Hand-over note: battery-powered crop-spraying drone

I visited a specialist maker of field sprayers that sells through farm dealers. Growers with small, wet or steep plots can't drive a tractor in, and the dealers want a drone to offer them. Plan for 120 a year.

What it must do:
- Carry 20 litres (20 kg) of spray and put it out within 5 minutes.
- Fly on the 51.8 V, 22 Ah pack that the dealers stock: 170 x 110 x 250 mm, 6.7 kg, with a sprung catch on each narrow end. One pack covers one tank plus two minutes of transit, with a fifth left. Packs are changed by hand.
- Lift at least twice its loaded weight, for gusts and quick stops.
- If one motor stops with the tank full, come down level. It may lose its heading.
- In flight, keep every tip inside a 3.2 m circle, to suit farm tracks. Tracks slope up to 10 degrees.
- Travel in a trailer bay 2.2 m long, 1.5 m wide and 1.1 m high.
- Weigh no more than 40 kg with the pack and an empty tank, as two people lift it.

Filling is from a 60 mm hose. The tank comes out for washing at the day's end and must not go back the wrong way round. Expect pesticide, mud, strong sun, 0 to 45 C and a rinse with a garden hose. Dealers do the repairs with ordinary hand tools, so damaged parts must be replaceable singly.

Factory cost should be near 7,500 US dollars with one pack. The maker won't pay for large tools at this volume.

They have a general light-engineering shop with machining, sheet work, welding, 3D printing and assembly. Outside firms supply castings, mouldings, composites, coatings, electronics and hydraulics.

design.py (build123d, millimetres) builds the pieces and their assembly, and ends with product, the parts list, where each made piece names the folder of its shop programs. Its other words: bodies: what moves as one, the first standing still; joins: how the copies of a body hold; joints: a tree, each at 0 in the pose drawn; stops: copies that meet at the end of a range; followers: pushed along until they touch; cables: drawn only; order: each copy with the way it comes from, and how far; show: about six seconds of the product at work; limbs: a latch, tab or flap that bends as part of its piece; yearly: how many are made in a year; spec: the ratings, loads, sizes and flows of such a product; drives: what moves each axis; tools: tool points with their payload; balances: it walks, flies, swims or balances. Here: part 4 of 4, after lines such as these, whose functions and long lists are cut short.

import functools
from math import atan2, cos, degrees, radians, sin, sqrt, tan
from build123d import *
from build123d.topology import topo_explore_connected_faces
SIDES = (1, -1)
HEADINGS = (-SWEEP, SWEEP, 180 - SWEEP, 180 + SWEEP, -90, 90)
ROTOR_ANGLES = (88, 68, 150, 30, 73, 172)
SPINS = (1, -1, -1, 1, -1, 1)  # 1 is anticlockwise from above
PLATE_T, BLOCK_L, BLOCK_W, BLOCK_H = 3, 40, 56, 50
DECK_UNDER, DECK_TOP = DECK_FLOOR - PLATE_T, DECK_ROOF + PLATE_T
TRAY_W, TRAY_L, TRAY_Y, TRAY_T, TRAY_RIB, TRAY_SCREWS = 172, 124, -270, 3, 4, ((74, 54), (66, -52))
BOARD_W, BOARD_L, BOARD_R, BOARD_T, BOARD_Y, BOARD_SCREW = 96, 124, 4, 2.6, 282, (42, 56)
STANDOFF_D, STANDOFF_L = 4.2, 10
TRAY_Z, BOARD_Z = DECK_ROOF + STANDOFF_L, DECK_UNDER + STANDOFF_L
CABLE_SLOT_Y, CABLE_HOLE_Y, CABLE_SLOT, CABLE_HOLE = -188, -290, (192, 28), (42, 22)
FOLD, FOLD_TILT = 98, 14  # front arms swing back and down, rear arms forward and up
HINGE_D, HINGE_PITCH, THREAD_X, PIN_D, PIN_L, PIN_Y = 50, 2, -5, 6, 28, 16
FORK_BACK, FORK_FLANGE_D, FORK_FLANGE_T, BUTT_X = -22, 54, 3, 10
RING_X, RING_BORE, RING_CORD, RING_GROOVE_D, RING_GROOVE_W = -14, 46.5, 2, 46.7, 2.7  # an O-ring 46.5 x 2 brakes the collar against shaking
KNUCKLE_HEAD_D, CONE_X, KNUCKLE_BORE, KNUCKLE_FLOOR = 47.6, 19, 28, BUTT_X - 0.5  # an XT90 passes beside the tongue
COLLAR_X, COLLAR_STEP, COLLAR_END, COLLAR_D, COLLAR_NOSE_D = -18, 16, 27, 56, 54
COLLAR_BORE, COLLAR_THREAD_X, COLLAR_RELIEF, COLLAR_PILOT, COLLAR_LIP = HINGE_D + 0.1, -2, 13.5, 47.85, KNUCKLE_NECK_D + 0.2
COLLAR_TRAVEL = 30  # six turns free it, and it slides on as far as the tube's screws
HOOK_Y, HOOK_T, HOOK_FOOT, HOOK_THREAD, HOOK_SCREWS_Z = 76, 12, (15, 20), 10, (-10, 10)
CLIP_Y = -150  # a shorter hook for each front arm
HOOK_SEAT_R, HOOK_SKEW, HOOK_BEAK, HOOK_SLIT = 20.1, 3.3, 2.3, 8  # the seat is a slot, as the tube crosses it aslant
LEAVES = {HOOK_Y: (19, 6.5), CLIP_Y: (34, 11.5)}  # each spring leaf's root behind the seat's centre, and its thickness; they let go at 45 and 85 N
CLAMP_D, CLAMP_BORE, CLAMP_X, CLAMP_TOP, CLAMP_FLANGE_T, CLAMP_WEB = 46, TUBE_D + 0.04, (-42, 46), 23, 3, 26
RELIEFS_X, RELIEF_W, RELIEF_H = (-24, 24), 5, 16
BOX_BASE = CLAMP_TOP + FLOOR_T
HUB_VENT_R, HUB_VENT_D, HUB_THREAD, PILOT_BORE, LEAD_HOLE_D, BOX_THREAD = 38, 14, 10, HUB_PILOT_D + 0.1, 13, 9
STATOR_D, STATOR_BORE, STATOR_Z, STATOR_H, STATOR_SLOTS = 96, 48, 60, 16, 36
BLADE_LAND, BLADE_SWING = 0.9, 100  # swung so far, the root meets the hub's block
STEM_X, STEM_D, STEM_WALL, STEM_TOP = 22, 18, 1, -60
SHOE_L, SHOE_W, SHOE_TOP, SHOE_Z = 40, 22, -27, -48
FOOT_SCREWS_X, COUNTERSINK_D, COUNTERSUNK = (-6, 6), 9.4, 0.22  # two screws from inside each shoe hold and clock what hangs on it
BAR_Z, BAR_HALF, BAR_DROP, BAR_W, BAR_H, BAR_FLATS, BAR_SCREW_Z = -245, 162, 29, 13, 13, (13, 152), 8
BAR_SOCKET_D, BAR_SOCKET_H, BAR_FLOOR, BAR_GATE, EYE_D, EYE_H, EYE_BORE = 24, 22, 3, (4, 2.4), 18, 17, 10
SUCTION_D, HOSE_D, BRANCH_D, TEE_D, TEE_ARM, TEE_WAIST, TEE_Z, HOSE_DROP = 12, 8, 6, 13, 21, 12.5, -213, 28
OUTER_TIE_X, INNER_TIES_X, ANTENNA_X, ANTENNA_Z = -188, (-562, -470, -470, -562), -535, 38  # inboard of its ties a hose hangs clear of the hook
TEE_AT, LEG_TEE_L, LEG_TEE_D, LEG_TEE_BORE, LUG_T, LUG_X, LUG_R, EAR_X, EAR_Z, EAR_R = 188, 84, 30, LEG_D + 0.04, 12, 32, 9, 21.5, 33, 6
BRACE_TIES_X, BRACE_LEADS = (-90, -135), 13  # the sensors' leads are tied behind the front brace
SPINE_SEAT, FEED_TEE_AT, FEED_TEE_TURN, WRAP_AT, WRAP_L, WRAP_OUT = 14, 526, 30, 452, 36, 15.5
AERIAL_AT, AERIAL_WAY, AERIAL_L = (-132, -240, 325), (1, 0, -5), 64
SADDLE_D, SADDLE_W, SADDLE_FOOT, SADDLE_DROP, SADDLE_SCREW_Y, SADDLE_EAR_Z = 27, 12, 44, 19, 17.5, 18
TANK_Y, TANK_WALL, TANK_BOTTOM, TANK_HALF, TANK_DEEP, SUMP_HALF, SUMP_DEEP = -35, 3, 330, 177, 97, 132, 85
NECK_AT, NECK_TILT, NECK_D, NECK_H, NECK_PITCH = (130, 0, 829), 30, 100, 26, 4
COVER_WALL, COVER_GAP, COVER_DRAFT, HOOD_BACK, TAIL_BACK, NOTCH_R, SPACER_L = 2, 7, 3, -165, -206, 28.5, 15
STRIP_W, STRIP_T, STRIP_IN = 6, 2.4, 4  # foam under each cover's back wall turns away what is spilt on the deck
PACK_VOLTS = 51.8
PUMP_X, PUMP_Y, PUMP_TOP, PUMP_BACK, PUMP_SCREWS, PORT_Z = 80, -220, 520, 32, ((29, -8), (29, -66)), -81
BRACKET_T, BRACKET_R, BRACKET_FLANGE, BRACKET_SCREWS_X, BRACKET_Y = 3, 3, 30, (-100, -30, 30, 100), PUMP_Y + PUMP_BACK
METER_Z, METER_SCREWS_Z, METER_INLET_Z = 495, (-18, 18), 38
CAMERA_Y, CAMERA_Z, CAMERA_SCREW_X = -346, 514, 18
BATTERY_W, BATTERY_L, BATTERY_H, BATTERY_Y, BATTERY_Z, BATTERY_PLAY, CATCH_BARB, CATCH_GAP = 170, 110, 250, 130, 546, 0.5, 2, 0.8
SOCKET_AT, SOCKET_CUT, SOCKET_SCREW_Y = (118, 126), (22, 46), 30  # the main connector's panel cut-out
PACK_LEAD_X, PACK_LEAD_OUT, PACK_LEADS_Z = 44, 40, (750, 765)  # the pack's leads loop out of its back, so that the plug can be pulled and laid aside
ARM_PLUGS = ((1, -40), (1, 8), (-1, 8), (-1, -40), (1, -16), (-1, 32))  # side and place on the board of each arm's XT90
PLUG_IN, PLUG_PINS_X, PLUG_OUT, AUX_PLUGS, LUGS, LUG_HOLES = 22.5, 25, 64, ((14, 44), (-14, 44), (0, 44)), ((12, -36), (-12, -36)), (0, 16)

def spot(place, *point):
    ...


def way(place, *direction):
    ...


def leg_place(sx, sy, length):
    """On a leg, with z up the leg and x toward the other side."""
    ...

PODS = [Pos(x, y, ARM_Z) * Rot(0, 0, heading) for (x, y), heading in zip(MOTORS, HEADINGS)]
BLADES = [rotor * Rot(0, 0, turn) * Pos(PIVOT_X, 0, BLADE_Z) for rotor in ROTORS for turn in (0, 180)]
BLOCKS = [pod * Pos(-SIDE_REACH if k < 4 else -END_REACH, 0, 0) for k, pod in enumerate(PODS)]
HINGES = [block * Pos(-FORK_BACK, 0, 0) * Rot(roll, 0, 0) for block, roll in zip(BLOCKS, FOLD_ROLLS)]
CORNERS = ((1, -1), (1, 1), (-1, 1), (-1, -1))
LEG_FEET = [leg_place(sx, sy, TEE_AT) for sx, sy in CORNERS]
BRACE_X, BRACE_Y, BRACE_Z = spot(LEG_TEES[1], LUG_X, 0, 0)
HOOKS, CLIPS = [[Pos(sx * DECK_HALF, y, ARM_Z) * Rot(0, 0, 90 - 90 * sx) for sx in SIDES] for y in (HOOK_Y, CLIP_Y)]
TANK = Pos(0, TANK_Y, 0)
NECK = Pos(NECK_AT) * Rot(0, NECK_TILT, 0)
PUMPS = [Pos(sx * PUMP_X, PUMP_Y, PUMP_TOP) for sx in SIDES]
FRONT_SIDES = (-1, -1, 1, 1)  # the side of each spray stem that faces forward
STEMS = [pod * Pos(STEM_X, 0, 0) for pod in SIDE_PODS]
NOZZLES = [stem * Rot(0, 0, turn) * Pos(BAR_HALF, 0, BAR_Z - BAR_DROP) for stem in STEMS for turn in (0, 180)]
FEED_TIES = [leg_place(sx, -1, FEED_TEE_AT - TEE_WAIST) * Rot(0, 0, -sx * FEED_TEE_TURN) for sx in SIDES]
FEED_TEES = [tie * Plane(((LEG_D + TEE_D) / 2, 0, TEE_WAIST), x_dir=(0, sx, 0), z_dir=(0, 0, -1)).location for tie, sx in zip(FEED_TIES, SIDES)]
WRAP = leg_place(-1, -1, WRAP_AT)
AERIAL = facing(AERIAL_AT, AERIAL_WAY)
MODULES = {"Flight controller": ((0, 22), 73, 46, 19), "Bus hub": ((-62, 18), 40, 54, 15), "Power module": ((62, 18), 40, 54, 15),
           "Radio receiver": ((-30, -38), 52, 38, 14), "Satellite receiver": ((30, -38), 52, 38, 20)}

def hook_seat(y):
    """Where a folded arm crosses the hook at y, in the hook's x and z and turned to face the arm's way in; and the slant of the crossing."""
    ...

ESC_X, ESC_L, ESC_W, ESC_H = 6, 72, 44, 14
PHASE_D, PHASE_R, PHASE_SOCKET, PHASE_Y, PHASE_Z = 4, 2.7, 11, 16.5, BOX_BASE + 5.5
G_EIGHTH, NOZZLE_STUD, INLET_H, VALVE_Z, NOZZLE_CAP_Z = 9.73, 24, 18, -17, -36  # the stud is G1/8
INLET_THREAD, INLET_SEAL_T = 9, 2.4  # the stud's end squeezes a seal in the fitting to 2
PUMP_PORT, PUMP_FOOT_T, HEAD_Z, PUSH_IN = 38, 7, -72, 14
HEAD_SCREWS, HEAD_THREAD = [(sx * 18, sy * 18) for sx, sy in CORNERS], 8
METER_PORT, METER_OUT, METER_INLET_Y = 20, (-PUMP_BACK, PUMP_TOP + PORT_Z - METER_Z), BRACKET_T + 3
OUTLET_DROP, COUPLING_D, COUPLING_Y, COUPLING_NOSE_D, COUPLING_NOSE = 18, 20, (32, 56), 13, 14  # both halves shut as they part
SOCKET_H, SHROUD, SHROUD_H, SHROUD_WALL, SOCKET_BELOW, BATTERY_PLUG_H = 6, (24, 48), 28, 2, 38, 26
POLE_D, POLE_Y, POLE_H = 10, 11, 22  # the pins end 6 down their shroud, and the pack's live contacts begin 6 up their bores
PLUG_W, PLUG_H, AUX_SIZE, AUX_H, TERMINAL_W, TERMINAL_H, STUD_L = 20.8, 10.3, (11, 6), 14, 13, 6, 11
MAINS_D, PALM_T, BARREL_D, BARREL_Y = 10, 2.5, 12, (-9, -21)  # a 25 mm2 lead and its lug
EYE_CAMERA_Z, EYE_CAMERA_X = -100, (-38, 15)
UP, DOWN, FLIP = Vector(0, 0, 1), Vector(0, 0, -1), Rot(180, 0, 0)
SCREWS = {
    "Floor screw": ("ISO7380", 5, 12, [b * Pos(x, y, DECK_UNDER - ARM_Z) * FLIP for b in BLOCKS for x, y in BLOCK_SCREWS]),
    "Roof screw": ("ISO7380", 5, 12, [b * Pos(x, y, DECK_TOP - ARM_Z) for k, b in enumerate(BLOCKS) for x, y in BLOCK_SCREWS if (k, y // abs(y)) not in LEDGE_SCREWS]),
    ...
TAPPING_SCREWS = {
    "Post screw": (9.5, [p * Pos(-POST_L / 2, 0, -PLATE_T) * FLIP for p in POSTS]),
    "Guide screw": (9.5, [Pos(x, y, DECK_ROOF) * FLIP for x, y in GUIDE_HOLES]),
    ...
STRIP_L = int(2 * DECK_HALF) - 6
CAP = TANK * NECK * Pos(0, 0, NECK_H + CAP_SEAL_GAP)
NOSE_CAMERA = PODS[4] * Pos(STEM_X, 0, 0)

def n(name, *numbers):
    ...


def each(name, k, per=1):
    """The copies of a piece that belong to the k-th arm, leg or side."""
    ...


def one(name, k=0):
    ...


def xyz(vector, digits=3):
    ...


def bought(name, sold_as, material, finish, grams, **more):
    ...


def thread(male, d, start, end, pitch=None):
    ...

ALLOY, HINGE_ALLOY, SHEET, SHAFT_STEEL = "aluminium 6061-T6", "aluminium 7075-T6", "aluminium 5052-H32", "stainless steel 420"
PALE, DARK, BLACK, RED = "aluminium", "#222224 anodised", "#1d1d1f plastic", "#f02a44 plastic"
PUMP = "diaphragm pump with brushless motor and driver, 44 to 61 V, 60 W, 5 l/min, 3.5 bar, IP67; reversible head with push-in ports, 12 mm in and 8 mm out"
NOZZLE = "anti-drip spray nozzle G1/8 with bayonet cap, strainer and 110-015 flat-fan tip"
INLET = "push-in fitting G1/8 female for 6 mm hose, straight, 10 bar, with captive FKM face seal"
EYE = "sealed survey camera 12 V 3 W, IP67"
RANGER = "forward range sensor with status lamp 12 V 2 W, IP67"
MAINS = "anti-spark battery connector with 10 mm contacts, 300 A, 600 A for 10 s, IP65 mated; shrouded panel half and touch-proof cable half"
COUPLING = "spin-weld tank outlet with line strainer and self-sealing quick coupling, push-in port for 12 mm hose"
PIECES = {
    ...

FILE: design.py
    **bought("Cover seal", f"self-adhesive EPDM foam tape {STRIP_W} x {STRIP_T} x {STRIP_L}", "foam", "black rubber", 0.7),
    **bought("Board potting", "clear two-part polyurethane potting compound, Shore A 60, UL 94 V-0, 115 ml", "polyurethane rubber", "clear", 115),
    **bought("Lug boot", "rubber boot for a two-hole 25 mm2 lug", "rubber EPDM", "black rubber", 4),
    "Collar ring": {"bought": f"ORING {RING_BORE}x{RING_CORD}"}, "Standoff": {"bought": f"STANDOFF M3x{STANDOFF_L}"},
    "Bracket nut": {"bought": "ISO10511 M4"}, "Bar nut": {"bought": "ISO10511 M3"}, "Stem nut": {"bought": "ISO4032 M3"}, "Terminal nut": {"bought": "ISO7040 M6"},
    **bought("Cover spacer", "male-female hexagon standoff M5 x 15 + 10, 8 across flats, stainless", "stainless steel 303", "stainless steel", 6.5,
             threads=[thread(True, 5, (0, 0, 0), (0, 0, -10)), thread(False, 5, (0, 0, SPACER_L), (0, 0, SPACER_L - 10))]),
    **bought("Cover washer", "sealing washer 5 x 10 x 1.5, EPDM", "rubber EPDM", "black rubber", 0.1),
    **bought("Arm tie", "cable tie 4.8 x 190, nylon, 220 N", "PA6", BLACK, 1.3), **bought("Stem tie", "cable tie 4.8 x 120, nylon, 220 N", "PA6", BLACK, 0.8),
    **bought("Leg tie", "cable tie 4.8 x 160, nylon, 220 N", "PA6", BLACK, 1), **bought("Brace tie", "cable tie 4.8 x 120, nylon, 220 N", "PA6", BLACK, 0.8),
    **bought("Nozzle body", NOZZLE, "acetal (POM)", BLACK, 26, threads=[thread(True, G_EIGHTH, (0, 0, NOZZLE_STUD), (0, 0, 8), 0.907)]),
    **bought("Nozzle cap", NOZZLE, "acetal (POM)", "#12b27c plastic", 9),
    **bought("Nozzle inlet", INLET, "brass", "nickel", 12, threads=[thread(False, G_EIGHTH, (0, 0, 0), (0, 0, INLET_THREAD), 0.907)]),
    **bought("Nozzle seal", INLET, "rubber FKM", "black rubber", 0.25),
    **bought("Hose tee", "push-in reducing tee 8 to 6 and 6 mm, 10 bar", "acetal (POM)", BLACK, 9), **bought("Feed tee", "push-in tee 8 mm, 10 bar", "acetal (POM)", BLACK, 9),
    **bought("Drain cup", "spin-weld tank drain with sediment cup", "HDPE", "#8d7468 plastic", 20),
    **bought("Tank outlet", COUPLING, "HDPE", BLACK, 22), **bought("Hose coupling", COUPLING, "acetal (POM)", BLACK, 12),
    **bought("Pump", PUMP, "PA6-GF30", BLACK, 205, threads=[thread(False, 3, (s * x, PUMP_BACK, z), (s * x, PUMP_BACK - PUMP_FOOT_T - 1, z)) for s in SIDES for x, z in PUMP_SCREWS]
             + [thread(False, 3, (x, y, HEAD_Z), (x, y, HEAD_Z + HEAD_THREAD + 2)) for x, y in HEAD_SCREWS]),
    **bought("Pump head", PUMP, "PA6-GF30", BLACK, 85, threads=[thread(True, 3, (x, y, HEAD_Z + HEAD_THREAD), (x, y, HEAD_Z)) for x, y in HEAD_SCREWS]),
    **bought("Pump rotor", PUMP, "stainless steel 304", "stainless steel", 98),
    **bought("Flow meter", "turbine flow meter with empty-tank detection, 0.5 to 12 l/min, 5 V, three push-in ports for 12 mm hose", "PA6-GF30", BLACK, 70, threads=[thread(False, 3, (0, 0, z), (0, -7.5, z)) for z in METER_SCREWS_Z]),
    **bought("Battery", "smart battery pack in a hard case, lithium 14S 51.8 V 22 Ah, 330 A, 550 A for 10 s, with protection board and thermistor", "PC-ABS", "#2b2b2e plastic", 6700),
    **bought("Battery socket", MAINS, "PA6", BLACK, 110, threads=[thread(False, 3, (0, s * SOCKET_SCREW_Y, 0), (0, s * SOCKET_SCREW_Y, SOCKET_H)) for s in SIDES]),
    **bought("Battery plug", MAINS, "PA6", "#e8b020 plastic", 75),
    **bought("Arm plug", "XT90 right-angle board socket with its plug, 45 A, 90 A peak", "PA6", "#e8b020 plastic", 16),
    **bought("Accessory plug", "XT30 upright board socket with its plug, 30 A", "PA6", "#e8b020 plastic", 3),
    **bought("Battery terminal", "REDCUBE press-fit terminal with M6 stud, 25 pins, 250 A", "brass", "tin", 12, threads=[thread(True, 6, (0, 0, TERMINAL_H + STUD_L), (0, 0, TERMINAL_H))]),
    **bought("Cable lug", "two-hole crimp lug 25 mm2, M6 holes 16 apart", "copper", "tin", 15),
    **bought("Flight controller", "flight controller with damped IMU and barometer, 5 V 3 W", ALLOY, DARK, 87),
    **bought("Bus hub", "CAN bus hub 12 V 0.5 W", ALLOY, DARK, 35), **bought("Power module", "power module 14S in, 12 V 4 A and 5 V 3 A out", ALLOY, DARK, 45),
    **bought("Radio receiver", "2.4 GHz control and video link, 12 V 4 W", ALLOY, "#4a4c55 paint", 40),
    **bought("Satellite receiver", "dual-antenna RTK receiver with compass, 5 V 2 W", ALLOY, DARK, 60),
    **bought("Antenna", "helical GNSS antenna 22 x 48, adhesive base", "ASA", BLACK, 18),
    **bought("Cable wrap", "hook-and-loop cable strap 36 x 150", "fabric", BLACK, 3),
    **bought("Radar", "terrain radar 24 GHz, 0.6 to 18 m, 12 V 2 W, IP67", "PBT-GF30", BLACK, 130, threads=[thread(False, 3, (sx * SADDLE_SCREW_Y, sy * 18, 0), (sx * SADDLE_SCREW_Y, sy * 18, -8)) for sx, sy in CORNERS]),
    **bought("Range sensor", RANGER, "PBT-GF30", BLACK, 85, threads=[thread(False, 3, (sx * 37, sy * SADDLE_SCREW_Y, 0), (sx * 37, sy * SADDLE_SCREW_Y, -6)) for sx, sy in CORNERS]),
    **bought("Sensor window", RANGER, "PC", "white plastic", 1),
    **bought("Front camera", "pilot's camera with two lamps, 12 V 6 W, IP67", ALLOY, DARK, 90, threads=[thread(False, 3, (s * CAMERA_SCREW_X, 0, 0), (s * CAMERA_SCREW_X, -8, 0)) for s in SIDES]),
    **bought("Nose camera", EYE, ALLOY, DARK, 160, threads=[thread(False, 4, (x, 0, SHOE_Z), (x, 0, SHOE_Z - 10)) for x in FOOT_SCREWS_X]),
    **bought("Camera bezel", EYE, ALLOY, PALE, 9), **bought("Camera lens", EYE, "glass", "#3a2226 plastic", 9),
    **{name: {"bought": f"{standard} M{d}x{length}", "finish": "blackened steel" if name == "Tube screw" else "stainless steel"} for name, (standard, d, length, _) in SCREWS.items()},
    **{name: {"bought": f"TAPPING 2.9x{length}", "finish": "stainless steel"} for name, (length, _) in TAPPING_SCREWS.items()},
}

ARMS = ("front right", "rear right", "rear left", "front left", "nose", "tail")
ARM_BODIES = [f"{arm} arm" for arm in ARMS[:4]] + ["frame", "frame"]
TUBES = n("Side tube", 1, 2, 3, 4) + n("End tube", 1, 2)
BLADE_COPIES = [one("Anticlockwise blade" if SPINS[k // 2] > 0 else "Clockwise blade", 2 * SPINS[: k // 2].count(SPINS[k // 2]) + k % 2) for k in range(12)]
ANTENNA_ARMS = {0: 0, 3: 1}

BODIES = {"frame": ["Bottom plate-1"], "filler cap": ["Filler cap-1", "Cap seal-1", "Vent valve-1"], "right pump": ["Pump rotor-1"], "left pump": ["Pump rotor-2"]}
for k, arm in enumerate(ARMS):
    BODIES[f"{arm} rotor"] = [c for name, per in (("Rotor bell", 1), ("Rotor shaft", 1), ("Magnet ring", 1), ("Bell spacer", 1), ("Shaft ring", 1), ("Bearing inner ring", 2), ("Propeller hub", 1),
                                                  ("Propeller bridge", 1), ("Wave washer", 2), ("Propeller screw", 4), ("Blade bolt", 2)) for c in each(name, k, per)]
    BODIES.update({f"{arm} blade {j + 1}": [BLADE_COPIES[2 * k + j], *each("Blade bush", 2 * k + j, 2)] for j in (0, 1)})
for k, arm in enumerate(ARMS[:4]):
    BODIES[f"{arm} collar"] = each("Lock collar", k)
    BODIES[f"{arm} arm"] = [c for name, per in (("Hinge knuckle", 1), ("Side tube", 1), ("Tube screw", 2), ("Arm tie", 2), ("Motor clamp", 1), ("Box floor", 1), ("Controller box", 1), ("Speed controller", 1), ("Lead seal", 1), ("Lamp cap", 1),
                                                ("Arm lamp", 1), ("Stator hub", 1), ("Stator", 1), ("Bearing outer ring", 2), ("Pod screw", 4), ("Pinch screw", 2), ("Shoe screw", 2), ("Lamp screw", 2), ("Box screw", 4), ("Lid screw", 1),
                                                ("Motor screw", 4), ("Fin shoe", 1), ("Stem socket", 1), ("Foot screw", 2), ("Spray stem", 1), ("Stem screw", 1), ("Stem nut", 1), ("Spray bar", 1), ("Bar screw", 1), ("Bar nut", 1),
                                                ("Nozzle body", 2), ("Nozzle cap", 2), ("Nozzle inlet", 2), ("Nozzle seal", 2), ("Hose tee", 1), ("Stem tie", 1)) for c in each(name, k, per)]
    if k in ANTENNA_ARMS:
        BODIES[f"{arm} arm"] += [one(name, ANTENNA_ARMS[k]) for name in ("Antenna clamp", "Antenna", "Antenna screw")]

JOINS = [["Tank liner-1", "Top plate-1", "glue"], ["Battery-1", "Battery guide-1", "snap"], ["Tank outlet-1", "Tank-1", "weld"], ["Cap seal-1", "Filler cap-1", "press"],
         ["Vent valve-1", "Filler cap-1", "press"], ["Cable wrap-1", "Leg-4", "tie"], ["Roof grommet-1", "Top plate-1", "snap"]]
JOINS += [["Battery plug-1", "Battery socket-1", "press"]]  # its sprung contacts hold it, and it is pulled by hand
JOINS += [[c, "Bottom plate-1", "snap"] for c in each("Floor grommet", 0, 3)]
JOINS += [[c, "Tank-1", "weld"] for c in n("Drain cup", 1, 2) + ["Filler neck-1"]]  # spin-welded, as the outlet is
JOINS += [[one("Standoff", k), "Bottom plate-1" if k < 4 else "Top plate-1", "press"] for k in range(8)]
JOINS += [[one(name), "Avionics tray-1", "glue"] for name in MODULES]  # on damping foam tape, which peels off
JOINS += [[c, "Power board-1", "solder"] for c in each("Arm plug", 0, 6) + each("Accessory plug", 0, 3)]  # only the sockets are; their plugs pull out
JOINS += [[c, "Power board-1", "press"] for c in each("Battery terminal", 0, 4)]
JOINS += [[c, "Board potting-1", "glue"] for c in ["Board tub-1", "Power board-1", *each("Lug boot", 0, 2)]]  # the boots are set in a bead of the same compound
JOINS += [[one("Tank pad", k), one("Tank keeper", k), "glue"] for k in (0, 1)] + [[c, "Top plate-1", "glue"] for c in each("Cover seal", 0, 2)]
JOINS += [[c, one("Root block", k), "press"] for k in range(6) for c in each("Floor dowel", k, 2) + each("Roof dowel", k, 2)]
JOINS += [[c, one("Leg pillar", k), "press"] for k in range(4) for c in each("Floor dowel", 6 + k, 2)]
for k in range(6):
    JOINS += [[TUBES[k], one("Hinge knuckle", k) if k < 4 else one("Arm socket", k - 4), "glue"], [one("Motor clamp", k), TUBES[k], "clamp"]]
    JOINS += [[one(a, k), one(b, k), how] for a, b, how in (("Speed controller", "Box floor", "glue"), ("Arm lamp", "Lamp cap", "glue"), ("Stator", "Stator hub", "glue"),
                                                            ("Magnet ring", "Rotor bell", "glue"), ("Rotor shaft", "Rotor bell", "press"), ("Shaft ring", "Rotor shaft", "snap"), ("Lead seal", "Controller box", "press"))]
    JOINS += [[c, one("Stator hub", k), "press"] for c in each("Bearing outer ring", k, 2)] + [[c, one("Rotor shaft", k), "glue"] for c in each("Bearing inner ring", k, 2)]
JOINS += [[c, blade, "press"] for k, blade in enumerate(BLADE_COPIES) for c in each("Blade bush", k, 2)]
for k, (sx, sy) in enumerate(CORNERS):
    JOINS += [[one(a, k), one(b, k), how] for a, b, how in (("Hinge pin", "Hinge fork", "press"), ("Collar ring", "Hinge fork", "snap"), ("Stem tie", "Spray stem", "tie"), ("Stem tie", "Hose tee", "tie"),
                                                            ("Leg tee", "Leg", "clamp"), ("Leg", "Leg socket", "glue"))]
    JOINS += [[c, TUBES[k], "tie"] for c in each("Arm tie", k, 2)]
    JOINS += [[one("Leg tee", k), one("Skid", sx < 0), "clamp"], [one("Skid sleeve", k), one("Skid", k // 2), "glue"], [one("Brace end", k), one("Brace", sy > 0), "glue"],
              [one("Sensor saddle", k), "Middle tube-1" if k < 2 else "Brace-1", "clamp"]]
for k, arm in enumerate(ANTENNA_ARMS):
    JOINS += [[one("Antenna clamp", k), TUBES[arm], "clamp"], [one("Antenna", k), one("Antenna clamp", k), "glue"], [one("Brace tee", k), one("Brace", k), "glue"], [one("Brace tee", k), "Middle tube-1", "glue"],
              [one("Leg tie", k), one("Leg", arm), "tie"], [one("Leg tie", k), one("Feed tee", k), "tie"], [one("Brace tie", k), "Brace-1", "tie"]]

UNLOCKED = 360 * (BUTT_X - COLLAR_THREAD_X) / HINGE_PITCH
STOWED_BLADE, STOWED_BEARINGS = 85, (-135, 170, -170, 135)  # the folded blades point so many degrees off their arm


def stowed(k):
    """Blades folded together and turned out of the way, and the collar run back."""
    turn = (HEADINGS[k] + STOWED_BEARINGS[k] - 90 - ROTOR_ANGLES[k] + 180) % 360 - 180
    return {f"{ARMS[k]} blade 1": STOWED_BLADE, f"{ARMS[k]} blade 2": -STOWED_BLADE, f"{ARMS[k]} rotor": turn, f"{ARMS[k]} lock.turn": UNLOCKED, f"{ARMS[k]} lock.slide": COLLAR_TRAVEL}


JOINTS, STOPS, DRIVES, LIMBS, FOLLOWERS = [], [], [], [], []
for k, (arm, hinge, (sx, sy)) in enumerate(zip(ARMS, HINGES, CORNERS)):
    holder, place = (one("Arm hook", sx < 0), HOOKS[sx < 0]) if sy > 0 else (one("Arm clip", sx < 0), CLIPS[sx < 0])
    y = HOOK_Y if sy > 0 else CLIP_Y
    (seat, slant), (root, leaf) = hook_seat(y), LEAVES[y]
    (x, z, _), (root_x, root_z, _) = seat.position, spot(seat, -root, HOOK_SEAT_R + HOOK_SKEW * abs(sin(radians(slant))) + leaf / 2, 0)
    LIMBS += [{"name": f"{arm} leaf", "of": holder, "box": [xyz((root_x, -HOOK_T, z + 18)), xyz((x + 30, HOOK_T, z + 45))],
               "at": xyz(spot(place, root_x, 0, root_z)), "axis": xyz(way(place, 0, -1, 0)), "range": [0, 4 if sy > 0 else 3]}]
    FOLLOWERS += [{"joint": f"{arm} leaf", "between": [f"{arm} leaf", TUBES[k]], "toward": -1}]
    front = {1: 0, 2: 3}.get(k)  # a rear arm folds over the front arm of its side
    after = stowed(k) if front is None else {**stowed(front), f"{ARMS[front]} fold": FOLD, **stowed(k)}
    JOINTS += [{"name": f"{arm} fold", "type": "hinge", "on": "frame", "moves": f"{arm} arm", "at": xyz(spot(hinge, 0, PIN_Y, 0)), "axis": xyz(way(hinge, 0, 0, 1), 6), "range": [0, FOLD],
                "after": after, "holds_by": [one("Lock collar", k), one("Hinge fork", k)]},  # when open; folded, the beak of its leaf holds it
               {"name": f"{arm} lock", "type": "turn-slide", "on": f"{arm} arm", "moves": f"{arm} collar", "at": xyz(spot(hinge, COLLAR_END, 0, 0)), "axis": xyz(way(hinge, 1, 0, 0), 6),
                "range": {"slide": [0, COLLAR_TRAVEL], "turn": [0, UNLOCKED]}, "holds_by": "hand"}]  # a union nut: shut, it is screwed onto the fork; run back, it lies loose on the arm
    STOPS += [{"joint": f"{arm} fold", "at": 0, "between": [one("Hinge knuckle", k), one("Hinge fork", k)]}, {"joint": f"{arm} fold", "at": FOLD, "between": [TUBES[k], holder]}]
    STOPS += [{"joint": f"{arm} lock.slide", "at": 0, "between": [one("Lock collar", k), one("Hinge knuckle", k)]},
              {"joint": f"{arm} lock.slide", "at": COLLAR_TRAVEL, "between": [one("Lock collar", k), one("Tube screw", 2 * k)]}]
for k, arm in enumerate(ARMS):
    JOINTS += [{"name": f"{arm} rotor", "type": "hinge", "on": ARM_BODIES[k], "moves": f"{arm} rotor", "at": xyz(spot(PODS[k], 0, 0, STATOR_Z)), "axis": [0, 0, 1]}]
    DRIVES += [{"joint": f"{arm} rotor", "by": [one("Stator", k), one("Magnet ring", k)], "rated": 4, "peak": 9, "speed": 24000, "brake": False}]
    for j in (0, 1):
        name, blade = f"{arm} blade {j + 1}", BLADE_COPIES[2 * k + j]
        JOINTS += [{"name": name, "type": "hinge", "on": f"{arm} rotor", "moves": name, "at": xyz(BLADES[2 * k + j].position), "axis": [0, 0, 1], "range": [-BLADE_SWING, BLADE_SWING],
                    "holds_by": [one("Wave washer", 2 * k + j), one("Blade bush", 4 * k + 2 * j + 1)]}]
        STOPS += [{"joint": name, "at": s * BLADE_SWING, "between": [blade, one("Propeller hub", k)]} for s in SIDES]
for k, side in enumerate(("right", "left")):
    JOINTS += [{"name": f"{side} pump", "type": "hinge", "on": "frame", "moves": f"{side} pump", "at": xyz(spot(PUMPS[k], 0, 0, -25)), "axis": [0, 0, 1]}]
    DRIVES += [{"joint": f"{side} pump", "by": [one("Pump", k), one("Pump rotor", k)], "rated": 0.13, "peak": 0.3, "speed": 21000, "brake": False}]
JOINTS += [{"name": "filler cap", "type": "screw", "on": "frame", "moves": "filler cap", "at": xyz(CAP.position), "axis": xyz(way(CAP, 0, 0, 1), 6), "pitch": NECK_PITCH, "range": [0, 1800], "comes_out": True}]
STOPS += [{"joint": "filler cap", "at": 0, "between": ["Cap seal-1", "Filler neck-1"]}]


# ---- Order of assembly

def put(names, direction=UP, travel=40, **more):
    return {"put": [names] if isinstance(names, str) else list(names), "from": xyz(direction, 6), "travel": travel, **more}


def first(*names):
    return {"put": list(names)}


def group(name, *steps):
    return {"group": name, "steps": list(steps)}


def drive_in(name, *numbers):
    """Steps that drive these screws home, one step for each direction."""
    *size, places = SCREWS.get(name) or TAPPING_SCREWS[name]
    ways = {}
    for k in numbers or range(len(places)):
        ways.setdefault(tuple(xyz(way(places[k], 0, 0, 1), 6)), []).append(one(name, k))
    return [put(names, direction, size[-1] + 3) for direction, names in ways.items()]


def span(k, per):
    return range(k * per, (k + 1) * per)


# The brace ends are glued with slow epoxy and screwed to the tees while it is wet, and the tees are pinched last: so the lugs clock the one, and the deck the legs
ORDER = [
    group("braces", first("Middle tube-1"), put("Sensor saddle-1", (0, -1, 0), 340), put("Sensor saddle-2", (0, 1, 0), 340), put("Brace tee-1", (0, -1, 0)), put("Brace tee-2", (0, 1, 0)),
          put(n("Brace", 1, 2), (1, 0, 0), 240), put("Sensor saddle-3", (-1, 0, 0), 190), put("Sensor saddle-4", (1, 0, 0), 190), *drive_in("Saddle screw"),
          put(n("Brace end", 1, 2), (1, 0, 0)), put(n("Brace end", 3, 4), (-1, 0, 0)), put("Radar-1", DOWN), put(["Range sensor-1", "Sensor window-1"], DOWN), *drive_in("Sensor screw")),
    first("@braces"),
]
for side, sx in enumerate(SIDES):
    steps = [first(one("Skid", side)), {"put": each("Skid sleeve", side, 2), "along": one("Skid", side)}]
    for k in span(side, 2):
        up = way(LEG_FEET[k], 0, 0, 1)
        steps += [put(one("Leg tee", k), up, 60), put(one("Leg", k), up, 60), put(one("Leg socket", k), up, 60)]
    ORDER += [group(f"gear {side + 1}", *steps), put(f"@gear {side + 1}", (sx, 0, 0))]
ORDER += [
    *drive_in("Brace screw"),
    group("pumps", first("Pump bracket-1"), put("Flow meter-1", (0, -1, 0), 70),  # each pump then slides sideways onto its short hose
          *[put([one(name, k) for name in ("Pump", "Pump head", "Pump rotor")], (sx, 0, 0), 80) for k, sx in enumerate(SIDES)], *drive_in("Pump screw")),
    group("camera", first("Camera bracket-1"), put("Front camera-1", (0, -1, 0)), *drive_in("Camera screw")),
    *[group(f"rail {k + 1}", first(one("Side rail", k)), put([one("Arm hook", k), one("Arm clip", k)], (sx, 0, 0)), *drive_in("Hook screw", *span(k, 4))) for k, sx in enumerate(SIDES)],
    group("board", first("Power board-1"), put(each("Battery terminal", 0, 4)), put(each("Arm plug", 0, 6) + each("Accessory plug", 0, 3)), put("Board tub-1", DOWN, 20),
          {"put": ["Board potting-1"], "in_place": "poured"}),
    *[group(f"block {k + 1}", first(one("Root block", k)), put(each("Floor dowel", k, 2), DOWN, 10), put(each("Roof dowel", k, 2), UP, 10)) for k in range(6)],
    *[group(f"pillar {k + 1}", first(one("Leg pillar", k)), put(each("Floor dowel", 6 + k, 2), DOWN, 10)) for k in range(4)],
    group("roof", first("Top plate-1"), put(each("Standoff", 1, 4), DOWN, 15), put("Roof grommet-1", UP, 10), put(["Battery socket-1", "Battery plug-1"], UP, 45), *drive_in("Socket screw"),
          put("Battery guide-1", UP, 65), *drive_in("Guide screw"), put(each("Cover seal", 0, 2), UP, 10)),
    group("deck", first("Bottom plate-1"), put(each("Standoff", 0, 4), DOWN, 15), put(each("Floor grommet", 0, 3), UP, 10), *[put(f"@block {k + 1}") for k in range(6)], *drive_in("Floor screw"),
          *[put(f"@pillar {k + 1}") for k in range(4)], put("@rail 1"), put("@rail 2"), *drive_in("Rail screw", *span(1, 8)),
          put(each("Cover post", 0, 4)), *drive_in("Post screw"), put("Battery cradle-1", DOWN), put("@pumps", DOWN), put("@camera", DOWN), *drive_in("Bracket bolt"), put(each("Bracket nut", 0, 10), UP, 10),
          put("@board"), *drive_in("Board screw"), put(each("Cable lug", 0, 2), UP, 15), put(each("Terminal nut", 0, 4), UP, 15), put(each("Lug boot", 0, 2), UP, 20),
          put("@roof", UP, 70), *drive_in("Roof screw"), *drive_in("Rail screw", *span(0, 8)), put(each("Cover spacer", 0, 4), UP, 15), put("Tank liner-1", UP, 65)),
    put("@deck", UP, 200), *drive_in("Leg screw"), *drive_in("Tee screw"),
]
for k, (arm, pod) in enumerate(zip(ARMS, PODS)):
    out = way(pod, 1, 0, 0)
    ORDER += [put(one("Hinge fork", k) if k < 4 else one("Arm socket", k - 4), out, 50), *drive_in("Clocking screw", k, k + 6)]
    if k < 4:
        ORDER += [put(one("Collar ring", k), out, 30), put(one("Hinge knuckle", k), out, 30), put(one("Hinge pin", k), way(HINGES[k], 0, 0, 1), 40), put(one("Lock collar", k), out, 140)]
    ORDER += [put(TUBES[k], out, 75), *drive_in(*(("Tube screw", *span(k, 2)) if k < 4 else ("Socket set screw", *span(k - 4, 2))))]
    if k in ANTENNA_ARMS:
        j = ANTENNA_ARMS[k]
        ORDER += [put(one("Antenna clamp", j), out, 570), *drive_in("Antenna screw", j), put(one("Antenna", j))]
    lower, upper = [[one("Bearing outer ring", j), one("Bearing inner ring", j)] for j in span(k, 2)]
    ORDER += [
        group(f"{arm} bell", first(one("Rotor bell", k)), put(one("Rotor shaft", k), UP, 60), put(one("Magnet ring", k), DOWN), put(one("Bell spacer", k), DOWN, 50)),
        group(f"{arm} controller", first(one("Box floor", k)), put(one("Speed controller", k))),
        group(f"{arm} lamp", first(one("Lamp cap", k)), put(one("Arm lamp", k), -out, 15)),
        group(f"{arm} pod", first(one("Stator hub", k)), put(lower, DOWN, 20), put(upper, UP, 20), put(one("Stator", k)), put(f"@{arm} bell", UP, 50), put(one("Shaft ring", k), DOWN, 10),
              put(one("Controller box", k), DOWN), *drive_in("Motor screw", *span(k, 4)), put(one("Lead seal", k), DOWN, 35), put(f"@{arm} controller", DOWN), *drive_in("Lid screw", k), put(one("Motor clamp", k), DOWN),
              *drive_in("Box screw", *span(k, 4)), put(f"@{arm} lamp", out, 20), *drive_in("Lamp screw", *span(k, 2))),
        put(f"@{arm} pod", out, 120), *drive_in("Pod screw", *span(k, 4)), *drive_in("Pinch screw", *span(k, 2)),
    ]
for k in range(5):
    foot = one("Stem socket", k) if k < 4 else ["Nose camera-1", "Camera bezel-1", "Camera lens-1"]
    ORDER += [group(f"{ARMS[k]} shoe", first(one("Fin shoe", k)), put(foot, DOWN, 20), *drive_in("Foot screw", *span(k, 2))), put(f"@{ARMS[k]} shoe", DOWN, 20), *drive_in("Shoe screw", *span(k, 2))]
for k in range(4):
    side = way(STEMS[k], 0, FRONT_SIDES[k], 0)
    ORDER += [
        group(f"{ARMS[k]} bar", first(one("Spray bar", k)), *[put([one("Nozzle body", j), one("Nozzle cap", j)], DOWN, 30) for j in span(k, 2)], *[put([one("Nozzle inlet", j), one("Nozzle seal", j)], UP, 15) for j in span(k, 2)]),
        put(one("Spray stem", k), DOWN, 50), *drive_in("Stem screw", k), put(one("Stem nut", k), way(STEMS[k], -1, 0, 0), 10), put(f"@{ARMS[k]} bar", DOWN, 30), *drive_in("Bar screw", k), put(one("Bar nut", k), -side, 10),
        put(one("Hose tee", k), side), {"put": each("Stem tie", k) + each("Arm tie", k, 2), "in_place": "tied"},
    ]
ORDER += [
    *[put(one("Feed tee", k), way(tie, 1, 0, 0), 10) for k, tie in enumerate(FEED_TIES)], {"put": n("Leg tie", 1, 2) + n("Brace tie", 1, 2) + ["Cable wrap-1"], "in_place": "tied"},
    put("Avionics tray-1"), *drive_in("Tray screw"), put([one(name) for name in MODULES]), put(["Hood-1", "Tail cover-1"], UP, 120),
    put(each("Cover washer", 0, 4), UP, 10), *drive_in("Cover screw"), *drive_in("Skirt screw"),
    group("tank", first("Tank-1"), put(n("Drain cup", 1, 2), DOWN, 15), put(["Tank outlet-1", "Hose coupling-1"], DOWN, 15), put("Filler neck-1", way(NECK, 0, 0, 1), 15)), put("@tank", UP, 450),
    *[group(f"keeper {k + 1}", first(one("Tank keeper", k)), put(one("Tank pad", k), DOWN, 10)) for k in (0, 1)],
    *[put(f"@keeper {k + 1}", (sx, 0, 0), 15) for k, sx in enumerate(SIDES)], *drive_in("Keeper screw"),
    group("cap", first("Filler cap-1"), put("Cap seal-1", way(CAP, 0, 0, -1), 30), put("Vent valve-1", way(CAP, 0, 0, 1), 20)), put("@cap", way(CAP, 0, 0, 1), 30), put("Battery-1", UP, 150),
]
for k, arm in enumerate(ARMS):  # the blades of a propeller are paired to 0.3 g, and it is balanced on the bench
    ORDER += [group(f"blade {j + 1}", first(BLADE_COPIES[j]), put(one("Blade bush", 2 * j), DOWN, 10), put(one("Blade bush", 2 * j + 1), UP, 10)) for j in span(k, 2)]
    ORDER += [group(f"{arm} propeller", first(one("Propeller hub", k)), *[put(f"@blade {j + 1}") for j in span(k, 2)], put(each("Wave washer", k, 2), UP, 15), put(one("Propeller bridge", k)),
                    *drive_in("Blade bolt", *span(k, 2))), put(f"@{arm} propeller"), *drive_in("Propeller screw", *span(k, 4))]


# ---- Cables and hoses
# A side arm's leads are sleeved at the hinge and lie 40 mm slack in the deck, as folding draws 30 mm out; they are drawn taut, and without their ties and small plugs

def on(body, place, *points):
    return [(body, spot(place, *point)) for point in points]


def via(sx, *points):
    """Points on the frame, given for the right side."""
    return [("frame", Vector(sx * x, y, z)) for x, y, z in points]


def lead(d, finish, route, aside=Vector(), bend=3.3):
    """A cable that runs straight between the corners of a route and rounds each of them, with a radius of so many diameters."""
    bodies, corners = zip(*route)
    runs = [(b - a).normalized() for a, b in zip(corners, corners[1:])]
    through = [(bodies[0], corners[0] + aside, runs[0])]
    for body, corner, a, b in zip(bodies[1:], corners[1:], runs, runs[1:]):
        setback = (bend * d + aside.length) * tan(radians(a.get_angle(b)) / 2)
        if setback > 1:
            through.append((body, corner - a * setback + aside, a))
        aside = aside - (a + b) * (aside.dot(b) / (1 + a.dot(b)))
        through.append((body, corner + b * setback + aside, b))
    through.append((bodies[-1], corners[-1] + aside, runs[-1]))
    return [{"d": d, "finish": finish, "through": [[body, xyz(point, 2), xyz(run)] for body, point, run in through]}]


def pair(d, route, across):
    """A red and a black wire side by side."""
    aside = Vector(across) * 0.53 * d
    return lead(d, "red rubber", route, aside) + lead(d, WIRE, route, -aside)


def along_arm(k, y, z, past):
    """Through the hinge and the root block, to a point so far inside the deck."""
    hinge = on(ARM_BODIES[k], BLOCKS[k], (CONE_X - FORK_BACK, y, z)) + on("frame", BLOCKS[k], (0, y, z)) if k < 4 else []
    return hinge + on("frame", BLOCKS[k], (-BLOCK_L - past, y, z))


def rise_to(x, y, z=TRAY_Z + 10):
    """Up through the slot in the top plate, to a socket in the back of a module."""
    return [(x, CABLE_SLOT_Y, SIGNAL_Z), (x, CABLE_SLOT_Y, z), (x, y, z)]


def rise_in_front(x):
    """Up through the front hand hole, to a socket in the front of a receiver."""
    return [(x, -350, 596), (x, -350, TRAY_Z + 10), (x, RECEIVER_FRONT, TRAY_Z + 10)]


WIRE, HOSE = "black rubber", "clear"
SIGNAL_Z, POWER_Z, LUG_Z = 612, BOARD_Z + BOARD_T + PLUG_H / 2, BOARD_Z + BOARD_T + TERMINAL_H + BARREL_D / 2
MODULE_BACK, RECEIVER_FRONT = TRAY_Y + 45, TRAY_Y - 57
ARM_SIDES = (1, 1, -1, -1, 1, -1)
DUCT_X, LOW_Z, HIGH_Z, MAINS_Y, MAINS_Z = 146, 586.5, 623.5, 194, (LUG_Z, 613)  # liner, guide and rail make a duct along each side
FRONT_POWER = [(74, -165, 594), (DUCT_X, -140, LOW_Z), (DUCT_X, 146, LOW_Z), (86, 214, LOW_Z)]
NOSE_POWER = [(52, -300, 603), (52, -150, 604), (DUCT_X, -132, 600), (DUCT_X, -90, POWER_Z - 0.7), (DUCT_X, 148, POWER_Z - 0.7), (100, 210, POWER_Z - 0.7)]
REAR_POWER = [(40, 250, 615), (45, 322, 615), (104, 322, 606)]
POWER_WAYS = (FRONT_POWER, REAR_POWER, REAR_POWER, FRONT_POWER, NOSE_POWER, [(86, 350, POWER_Z)])
RAIL_SIGNAL = [(102, 210, 620), (153, 156, 620), (153, -144, 620)]
SIGNAL_WAYS = ([(28, -215, SIGNAL_Z), *rise_to(28, MODULE_BACK)], [*RAIL_SIGNAL, (20, -162, SIGNAL_Z), *rise_to(20, MODULE_BACK)], [(12, -260, SIGNAL_Z), *rise_to(12, MODULE_BACK)],
               [(30, 335, 623), (60, 230, 624), (98, 212, 625), (136, 176, 624), (144, 140, 615), (153, 120, 616), (153, -138, 616), (120, -140, 609), (70, -146, 608), (12, -152, SIGNAL_Z), *rise_to(12, MODULE_BACK)])


def phase_loop():
    """From the stator, a loop in the empty end of the box lets the floor and its controller come down far enough to unplug them."""
    r, start = 15.2, 40
    centre = Vector(-HUB_VENT_R, 0, PHASE_Z) + Vector(-r, r).rotate(Axis.Z, start)
    turn = (180 + start) / 3
    corners = [centre + Vector(0, -r / cos(radians(turn / 2))).rotate(Axis.Z, start - (k + 0.5) * turn) for k in range(3)]
    return [(-HUB_VENT_R, 0, STATOR_Z - 3), (-HUB_VENT_R, 0, PHASE_Z), *map(tuple, corners[:2]), (corners[2].X, PHASE_Y, PHASE_Z), (ESC_X - ESC_L / 2 - PHASE_SOCKET, PHASE_Y, PHASE_Z)]


CABLES = []
for k, (pod, body, sx) in enumerate(zip(PODS, ARM_BODIES, ARM_SIDES)):
    plug_y, power = BOARD_Y + ARM_PLUGS[k][1], POWER_WAYS[k]
    to_plug = via(sx, *power, (power[-1][0], plug_y, POWER_Z), (PLUG_OUT, plug_y, POWER_Z))
    CABLES += pair(4.5, on(body, pod, (34, 0, BOX_BASE), (34, 0, -2)) + along_arm(k, 0, -2, 44 if k < 4 else 26) + to_plug, way(pod, 0, 1, 0))
    CABLES += lead(3, WIRE, on(body, pod, (24, 0, BOX_BASE), (24, 0, 4)) + along_arm(k, 0, 4, 22) + via(sx, *SIGNAL_WAYS[(0, 1, 1, 0, 2, 3)[k]]))
    CABLES += lead(2, WIRE, on(body, pod, (32, 7.5, BOX_BASE), (32, 7.5, 10), (CLAMP_X[1] - 5, 7.5, 10)))
    for turn in (0, 120, 240):
        CABLES += lead(PHASE_D, WIRE, on(body, pod, *phase_loop()), way(pod * Rot(0, 0, turn), PHASE_R, 0, 0), bend=3.05)
PACK_BACK = BATTERY_Y + BATTERY_L / 2
for s, finish, (lug_x, lug_y), z, loop_z in zip(SIDES, ("red rubber", WIRE), LUGS, MAINS_Z, PACK_LEADS_Z):
    (x, y), top, back = (SOCKET_AT[0], SOCKET_AT[1] + s * POLE_Y), DECK_TOP + SHROUD_H + BATTERY_PLUG_H, BOARD_Y + lug_y + BARREL_Y[1]
    loop = [(PACK_LEAD_X, PACK_BACK), (PACK_LEAD_X, PACK_BACK + PACK_LEAD_OUT), (x, PACK_BACK + PACK_LEAD_OUT), (x, y)]
    CABLES += lead(MAINS_D, finish, via(1, *[(*corner, loop_z) for corner in loop], (x, y, top)), bend=3.5)
    CABLES += lead(MAINS_D, finish, via(1, (x, SOCKET_AT[1] + SOCKET_CUT[1] / 2, z), (x, MAINS_Y, z), (48, MAINS_Y, z), (lug_x, MAINS_Y, LUG_Z), (lug_x, back, LUG_Z)), bend=3.05)
AUX_TOP = BOARD_Z + BOARD_T + AUX_H
for sx, (x, y) in zip(SIDES, AUX_PLUGS):
    CABLES += pair(2.2, via(sx, (abs(x), BOARD_Y + y, AUX_TOP), (abs(x), BOARD_Y + y, HIGH_Z), (abs(x), 208, HIGH_Z), (100, 200, HIGH_Z), (140, 158, HIGH_Z), (140, -128, HIGH_Z), (PUMP_X + 6, -146, 612),
                            (PUMP_X + 6, PUMP_Y, 586), (PUMP_X + 6, PUMP_Y, PUMP_TOP)), (1, 0, 0))
    CABLES += lead(2.5, WIRE, via(sx, (PUMP_X - 6, PUMP_Y, PUMP_TOP), (PUMP_X - 6, PUMP_Y, 586), (44, PUMP_Y, 586), (34, -204, 588), (34, CABLE_SLOT_Y + 6, 600), (34, CABLE_SLOT_Y + 6, 655), (34, MODULE_BACK, 655)))
CABLES += pair(2.2, via(1, (0, BOARD_Y + AUX_PLUGS[2][1], AUX_TOP), (0, BOARD_Y + AUX_PLUGS[2][1], 620), (0, 203, 620), (98, 198, 620), (140, 155, 620), (140, -134, 620), (62, -164, 620), *rise_to(62, MODULE_BACK)), (1, 0, 0))
for sx in SIDES:  # short links from the flight controller to its neighbours
    CABLES += lead(3, WIRE, via(sx, (36.5, TRAY_Y + 20, TRAY_Z + 10), (42, TRAY_Y + 20, TRAY_Z + 10))) + lead(3, WIRE, via(sx, (20, TRAY_Y - 1, TRAY_Z + 10), (20, TRAY_Y - 19, TRAY_Z + 10)))
CABLES += lead(2.5, WIRE, via(-1, (17, PUMP_Y + 6, METER_Z), (40, PUMP_Y + 6, METER_Z), (40, PUMP_Y + 6, 545), (66, PUMP_Y + 6, 562), (66, PUMP_Y + 6, 594), (50, -198, 600), *rise_to(50, MODULE_BACK)))
CABLES += lead(3, WIRE, via(1, (0, CAMERA_Y, CAMERA_Z + 6), (0, CABLE_HOLE_Y, CAMERA_Z + 6), (0, CABLE_HOLE_Y, 586), *rise_in_front(-14)))
CABLES += lead(3, WIRE, on("frame", NOSE_CAMERA, (EYE_CAMERA_X[0], 0, EYE_CAMERA_Z), (EYE_CAMERA_X[0] - 14, 0, EYE_CAMERA_Z), (-40, 52, -80), (RELIEFS_X[1] - STEM_X, 40, -30), (RELIEFS_X[1] - STEM_X, 36, -4),
                           (RELIEFS_X[1] - STEM_X, 8.5, -4)) + on("frame", BLOCKS[4], (-BLOCK_L - 14, 8.5, -4)) + via(1, (-22, -372, 590), *rise_in_front(-22)))
for k, sx in zip(ANTENNA_ARMS, SIDES):
    CABLES += lead(2.5, WIRE, on(ARM_BODIES[k], PODS[k], (ANTENNA_X - 11, 0, ANTENNA_Z + 5), (ANTENNA_X - 36, 0, ANTENNA_Z + 5), (ANTENNA_X - 45, sx * 27, 10), (ANTENNA_X - 60, sx * 18, -34), (-650, sx * 14, -43))
                   + on("frame", BLOCKS[k], (-10, sx * 14, -39)) + via(sx, (9, CABLE_HOLE_Y, 560), (9, CABLE_HOLE_Y, 591 + 2 * sx), *rise_in_front(sx * (40 + 4 * sx))))
UP_THE_LEG = on("frame", WRAP, (WRAP_OUT + 1, 0, -WRAP_L), (WRAP_OUT + 1, 0, WRAP_L - 10)) + via(-1, (120, -246, 500), (94, PUMP_Y, 556), (94, PUMP_Y, 586), (92, -192, 610), (76, CABLE_SLOT_Y, 620), *rise_to(76, MODULE_BACK)[1:])

FROM_SENSORS = [via(-1, (0, 22 - BRACE_Y, BRACE_Z - 34), (0, 42 - BRACE_Y, BRACE_Z - 34), (52, 34 - BRACE_Y, BRACE_Z - 20)),
                via(-1, (39, 0, BRACE_Z - 34), (60, 0, BRACE_Z - 34), (14, -80, BRACE_Z - 6), (14, 56 - BRACE_Y, BRACE_Z))]
BEHIND_BRACE = via(-1, (76, BRACE_LEADS - BRACE_Y, BRACE_Z), (150, BRACE_LEADS - BRACE_Y, BRACE_Z))
for s, low in zip(SIDES, FROM_SENSORS):
    CABLES += lead(3, WIRE, low + BEHIND_BRACE + on("frame", leg_place(-1, -1, TEE_AT + 70), (WRAP_OUT + 1, 0, 0)) + UP_THE_LEG, Vector(0, 0, -1.7 * s))
CABLES += lead(7, WIRE, on("frame", AERIAL, (0, 0, 0), (0, 0, AERIAL_L)))  # the sleeved end of this lead is the radio's aerial
CABLES += lead(2.5, WIRE, on("frame", AERIAL, (0, 0, 0), (0, 0, -50)) + via(-1, (150, -244, 440), (118, -262, 500), (15, CABLE_HOLE_Y - 4, 548), (15, CABLE_HOLE_Y - 4, 584), *rise_in_front(40)))

CABLES += lead(SUCTION_D, HOSE, via(1, (0, TANK_Y - COUPLING_Y[1] + PUSH_IN, TANK_BOTTOM - OUTLET_DROP), (0, -142, TANK_BOTTOM - OUTLET_DROP), (0, -142, METER_Z + METER_INLET_Z),
                                     (0, BRACKET_Y + METER_INLET_Y - PUSH_IN, METER_Z + METER_INLET_Z)))
for j, (sx, tee) in enumerate(zip(SIDES, FEED_TEES)):
    port_z = PUMP_TOP + PORT_Z
    CABLES += lead(SUCTION_D, WIRE, via(sx, (METER_PORT - PUSH_IN, PUMP_Y, port_z), (PUMP_X - PUMP_PORT + PUSH_IN, PUMP_Y, port_z)))
    CABLES += lead(HOSE_D, WIRE, via(sx, (PUMP_X + PUMP_PORT, PUMP_Y, port_z)) + on("frame", tee, (0, 0, TEE_ARM + 42), (0, 0, TEE_ARM)))
    for k, end, under_deck in ((3 * j, 1, [(150, -262, 566)]), (1 + j, -1, [(176, -140, 556), (176, 200, 564)])):
        side, body = FRONT_SIDES[k] * (STEM_D + TEE_D) / 2, ARM_BODIES[k]
        CABLES += lead(HOSE_D, HOSE, on("frame", tee, (end * TEE_ARM, 0, 0), (end * (TEE_ARM + 26), 0, 0)) + via(sx, *under_deck)
                       + on(body, PODS[k], (-665, 0, -42), (INNER_TIES_X[k] - 50, 0, -42), (INNER_TIES_X[k] - 12, 0, -HOSE_DROP), (OUTER_TIE_X + 50, 0, -HOSE_DROP),
                             (-30, side, -54), (STEM_X, side, -115), (STEM_X, side, TEE_Z + TEE_ARM)))
        for s in SIDES:
            CABLES += lead(BRANCH_D, HOSE, on(body, STEMS[k], (s * TEE_ARM, side, TEE_Z), (s * 50, side, TEE_Z), (s * 110, 0, TEE_Z + 10), (s * BAR_HALF, 0, TEE_Z + 2), (s * BAR_HALF, 0, BAR_Z - BAR_DROP + EYE_H + INLET_H)))


def spun(turns):
    return {f"{arm} rotor": 360 * turns * spin for arm, spin in zip(ARMS, SPINS)}


SHOW_TURNS = 6
STOWED = {joint: value + spun(SHOW_TURNS).get(joint, 0) for k in range(4) for joint, value in stowed(k).items()}
SHOW = [{"move": spun(1), "seconds": 1},
        {"move": {**spun(SHOW_TURNS), "right pump": 2160, "left pump": 2160}, "seconds": 3, "steady": True},
        {"move": STOWED, "seconds": 1},
        {"move": {"front right fold": FOLD, "front left fold": FOLD}, "seconds": 1},
        {"move": {"rear right fold": FOLD, "rear left fold": FOLD}, "seconds": 1}]

FLOWS = [{"of": "water", "in": xyz(spot(TANK * NECK, 0, 0, NECK_H - 4)), "out": [0, TANK_Y - COUPLING_Y[1] + 2, TANK_BOTTOM - OUTLET_DROP], "bore": 6},
         *[{"of": "water", "bar": 3.5, "in": [sx * (PUMP_X - PUMP_PORT + 2), PUMP_Y, PUMP_TOP + PORT_Z], "out": [sx * (PUMP_X + PUMP_PORT - 2), PUMP_Y, PUMP_TOP + PORT_Z], "bore": 5} for sx in SIDES],
         {"of": "water", "bar": 3, "in": xyz(spot(NOZZLES[0], 0, 0, EYE_H + INLET_H - 2)), "out": xyz(spot(NOZZLES[0], 0, 0, NOZZLE_CAP_Z - 28)), "bore": 1}]

product = {
    "name": "Six-rotor crop-spraying drone, 20 litres",
    "yearly": 120,
    "pieces": PIECES,
    "bodies": BODIES,
    "joins": JOINS,
    "joints": JOINTS,
    "stops": STOPS,
    "limbs": LIMBS,
    "followers": FOLLOWERS,
    "drives": DRIVES,
    "tools": [{"on": "Tank-1", "at": [0, TANK_Y, 560], "payload_kg": 20}],
    "balances": True,
    # Supply rails
    #   51.8 V: the 14S pack, through the 300 A plug (600 A for 10 s; the only isolator), 25 mm2 leads and two 250 A terminals a pole to the potted power board; 130 to 145 A in a
    #     loaded hover, 360 A at twice the weight, and 510 A for seconds with all six drives at their peak; the pack's protection board guards this path, which has no fuse that could blow in flight
    #   51.8 V to each arm: an XT90 and 12 AWG leads; 21 A in the hover (85 N, 3.5 N m, 2,550 rpm) and 85 A for seconds (215 N, 9 N m, 4,000 rpm)
    #   51.8 V to each pump and to the power module: a 5 A fuse that breaks 1,500 A and an XT30 each, 20 AWG leads, 1.2 A
    #   12 V 4 A and 5 V 3 A: from the power module, through the flight controller and the bus hub, in the signal leads
    # Drivers and inputs
    #   six rotor motors: each has its sensorless 80 A controller in the pod, three phase leads, and a signal lead to the flight controller; no brake, no encoder
    #   six arm lamps: a twin lead from the controller of their pod
    #   two pumps: built-in driver, with a PWM lead from the flight controller; they stop on disarming or an empty tank
    #   flow meter, radar and range sensor: one lead each to the bus hub
    #   both cameras and the aerial: to the radio receiver; both antennas: coaxial leads to the satellite receiver
    #   stop: the handset's cut-off disarms all eight drives through the radio receiver
    "cables": CABLES,
    "order": ORDER,
    "show": SHOW,
    "spec": {"grams": 31000, "volts": PACK_VOLTS, "flows": FLOWS},
}
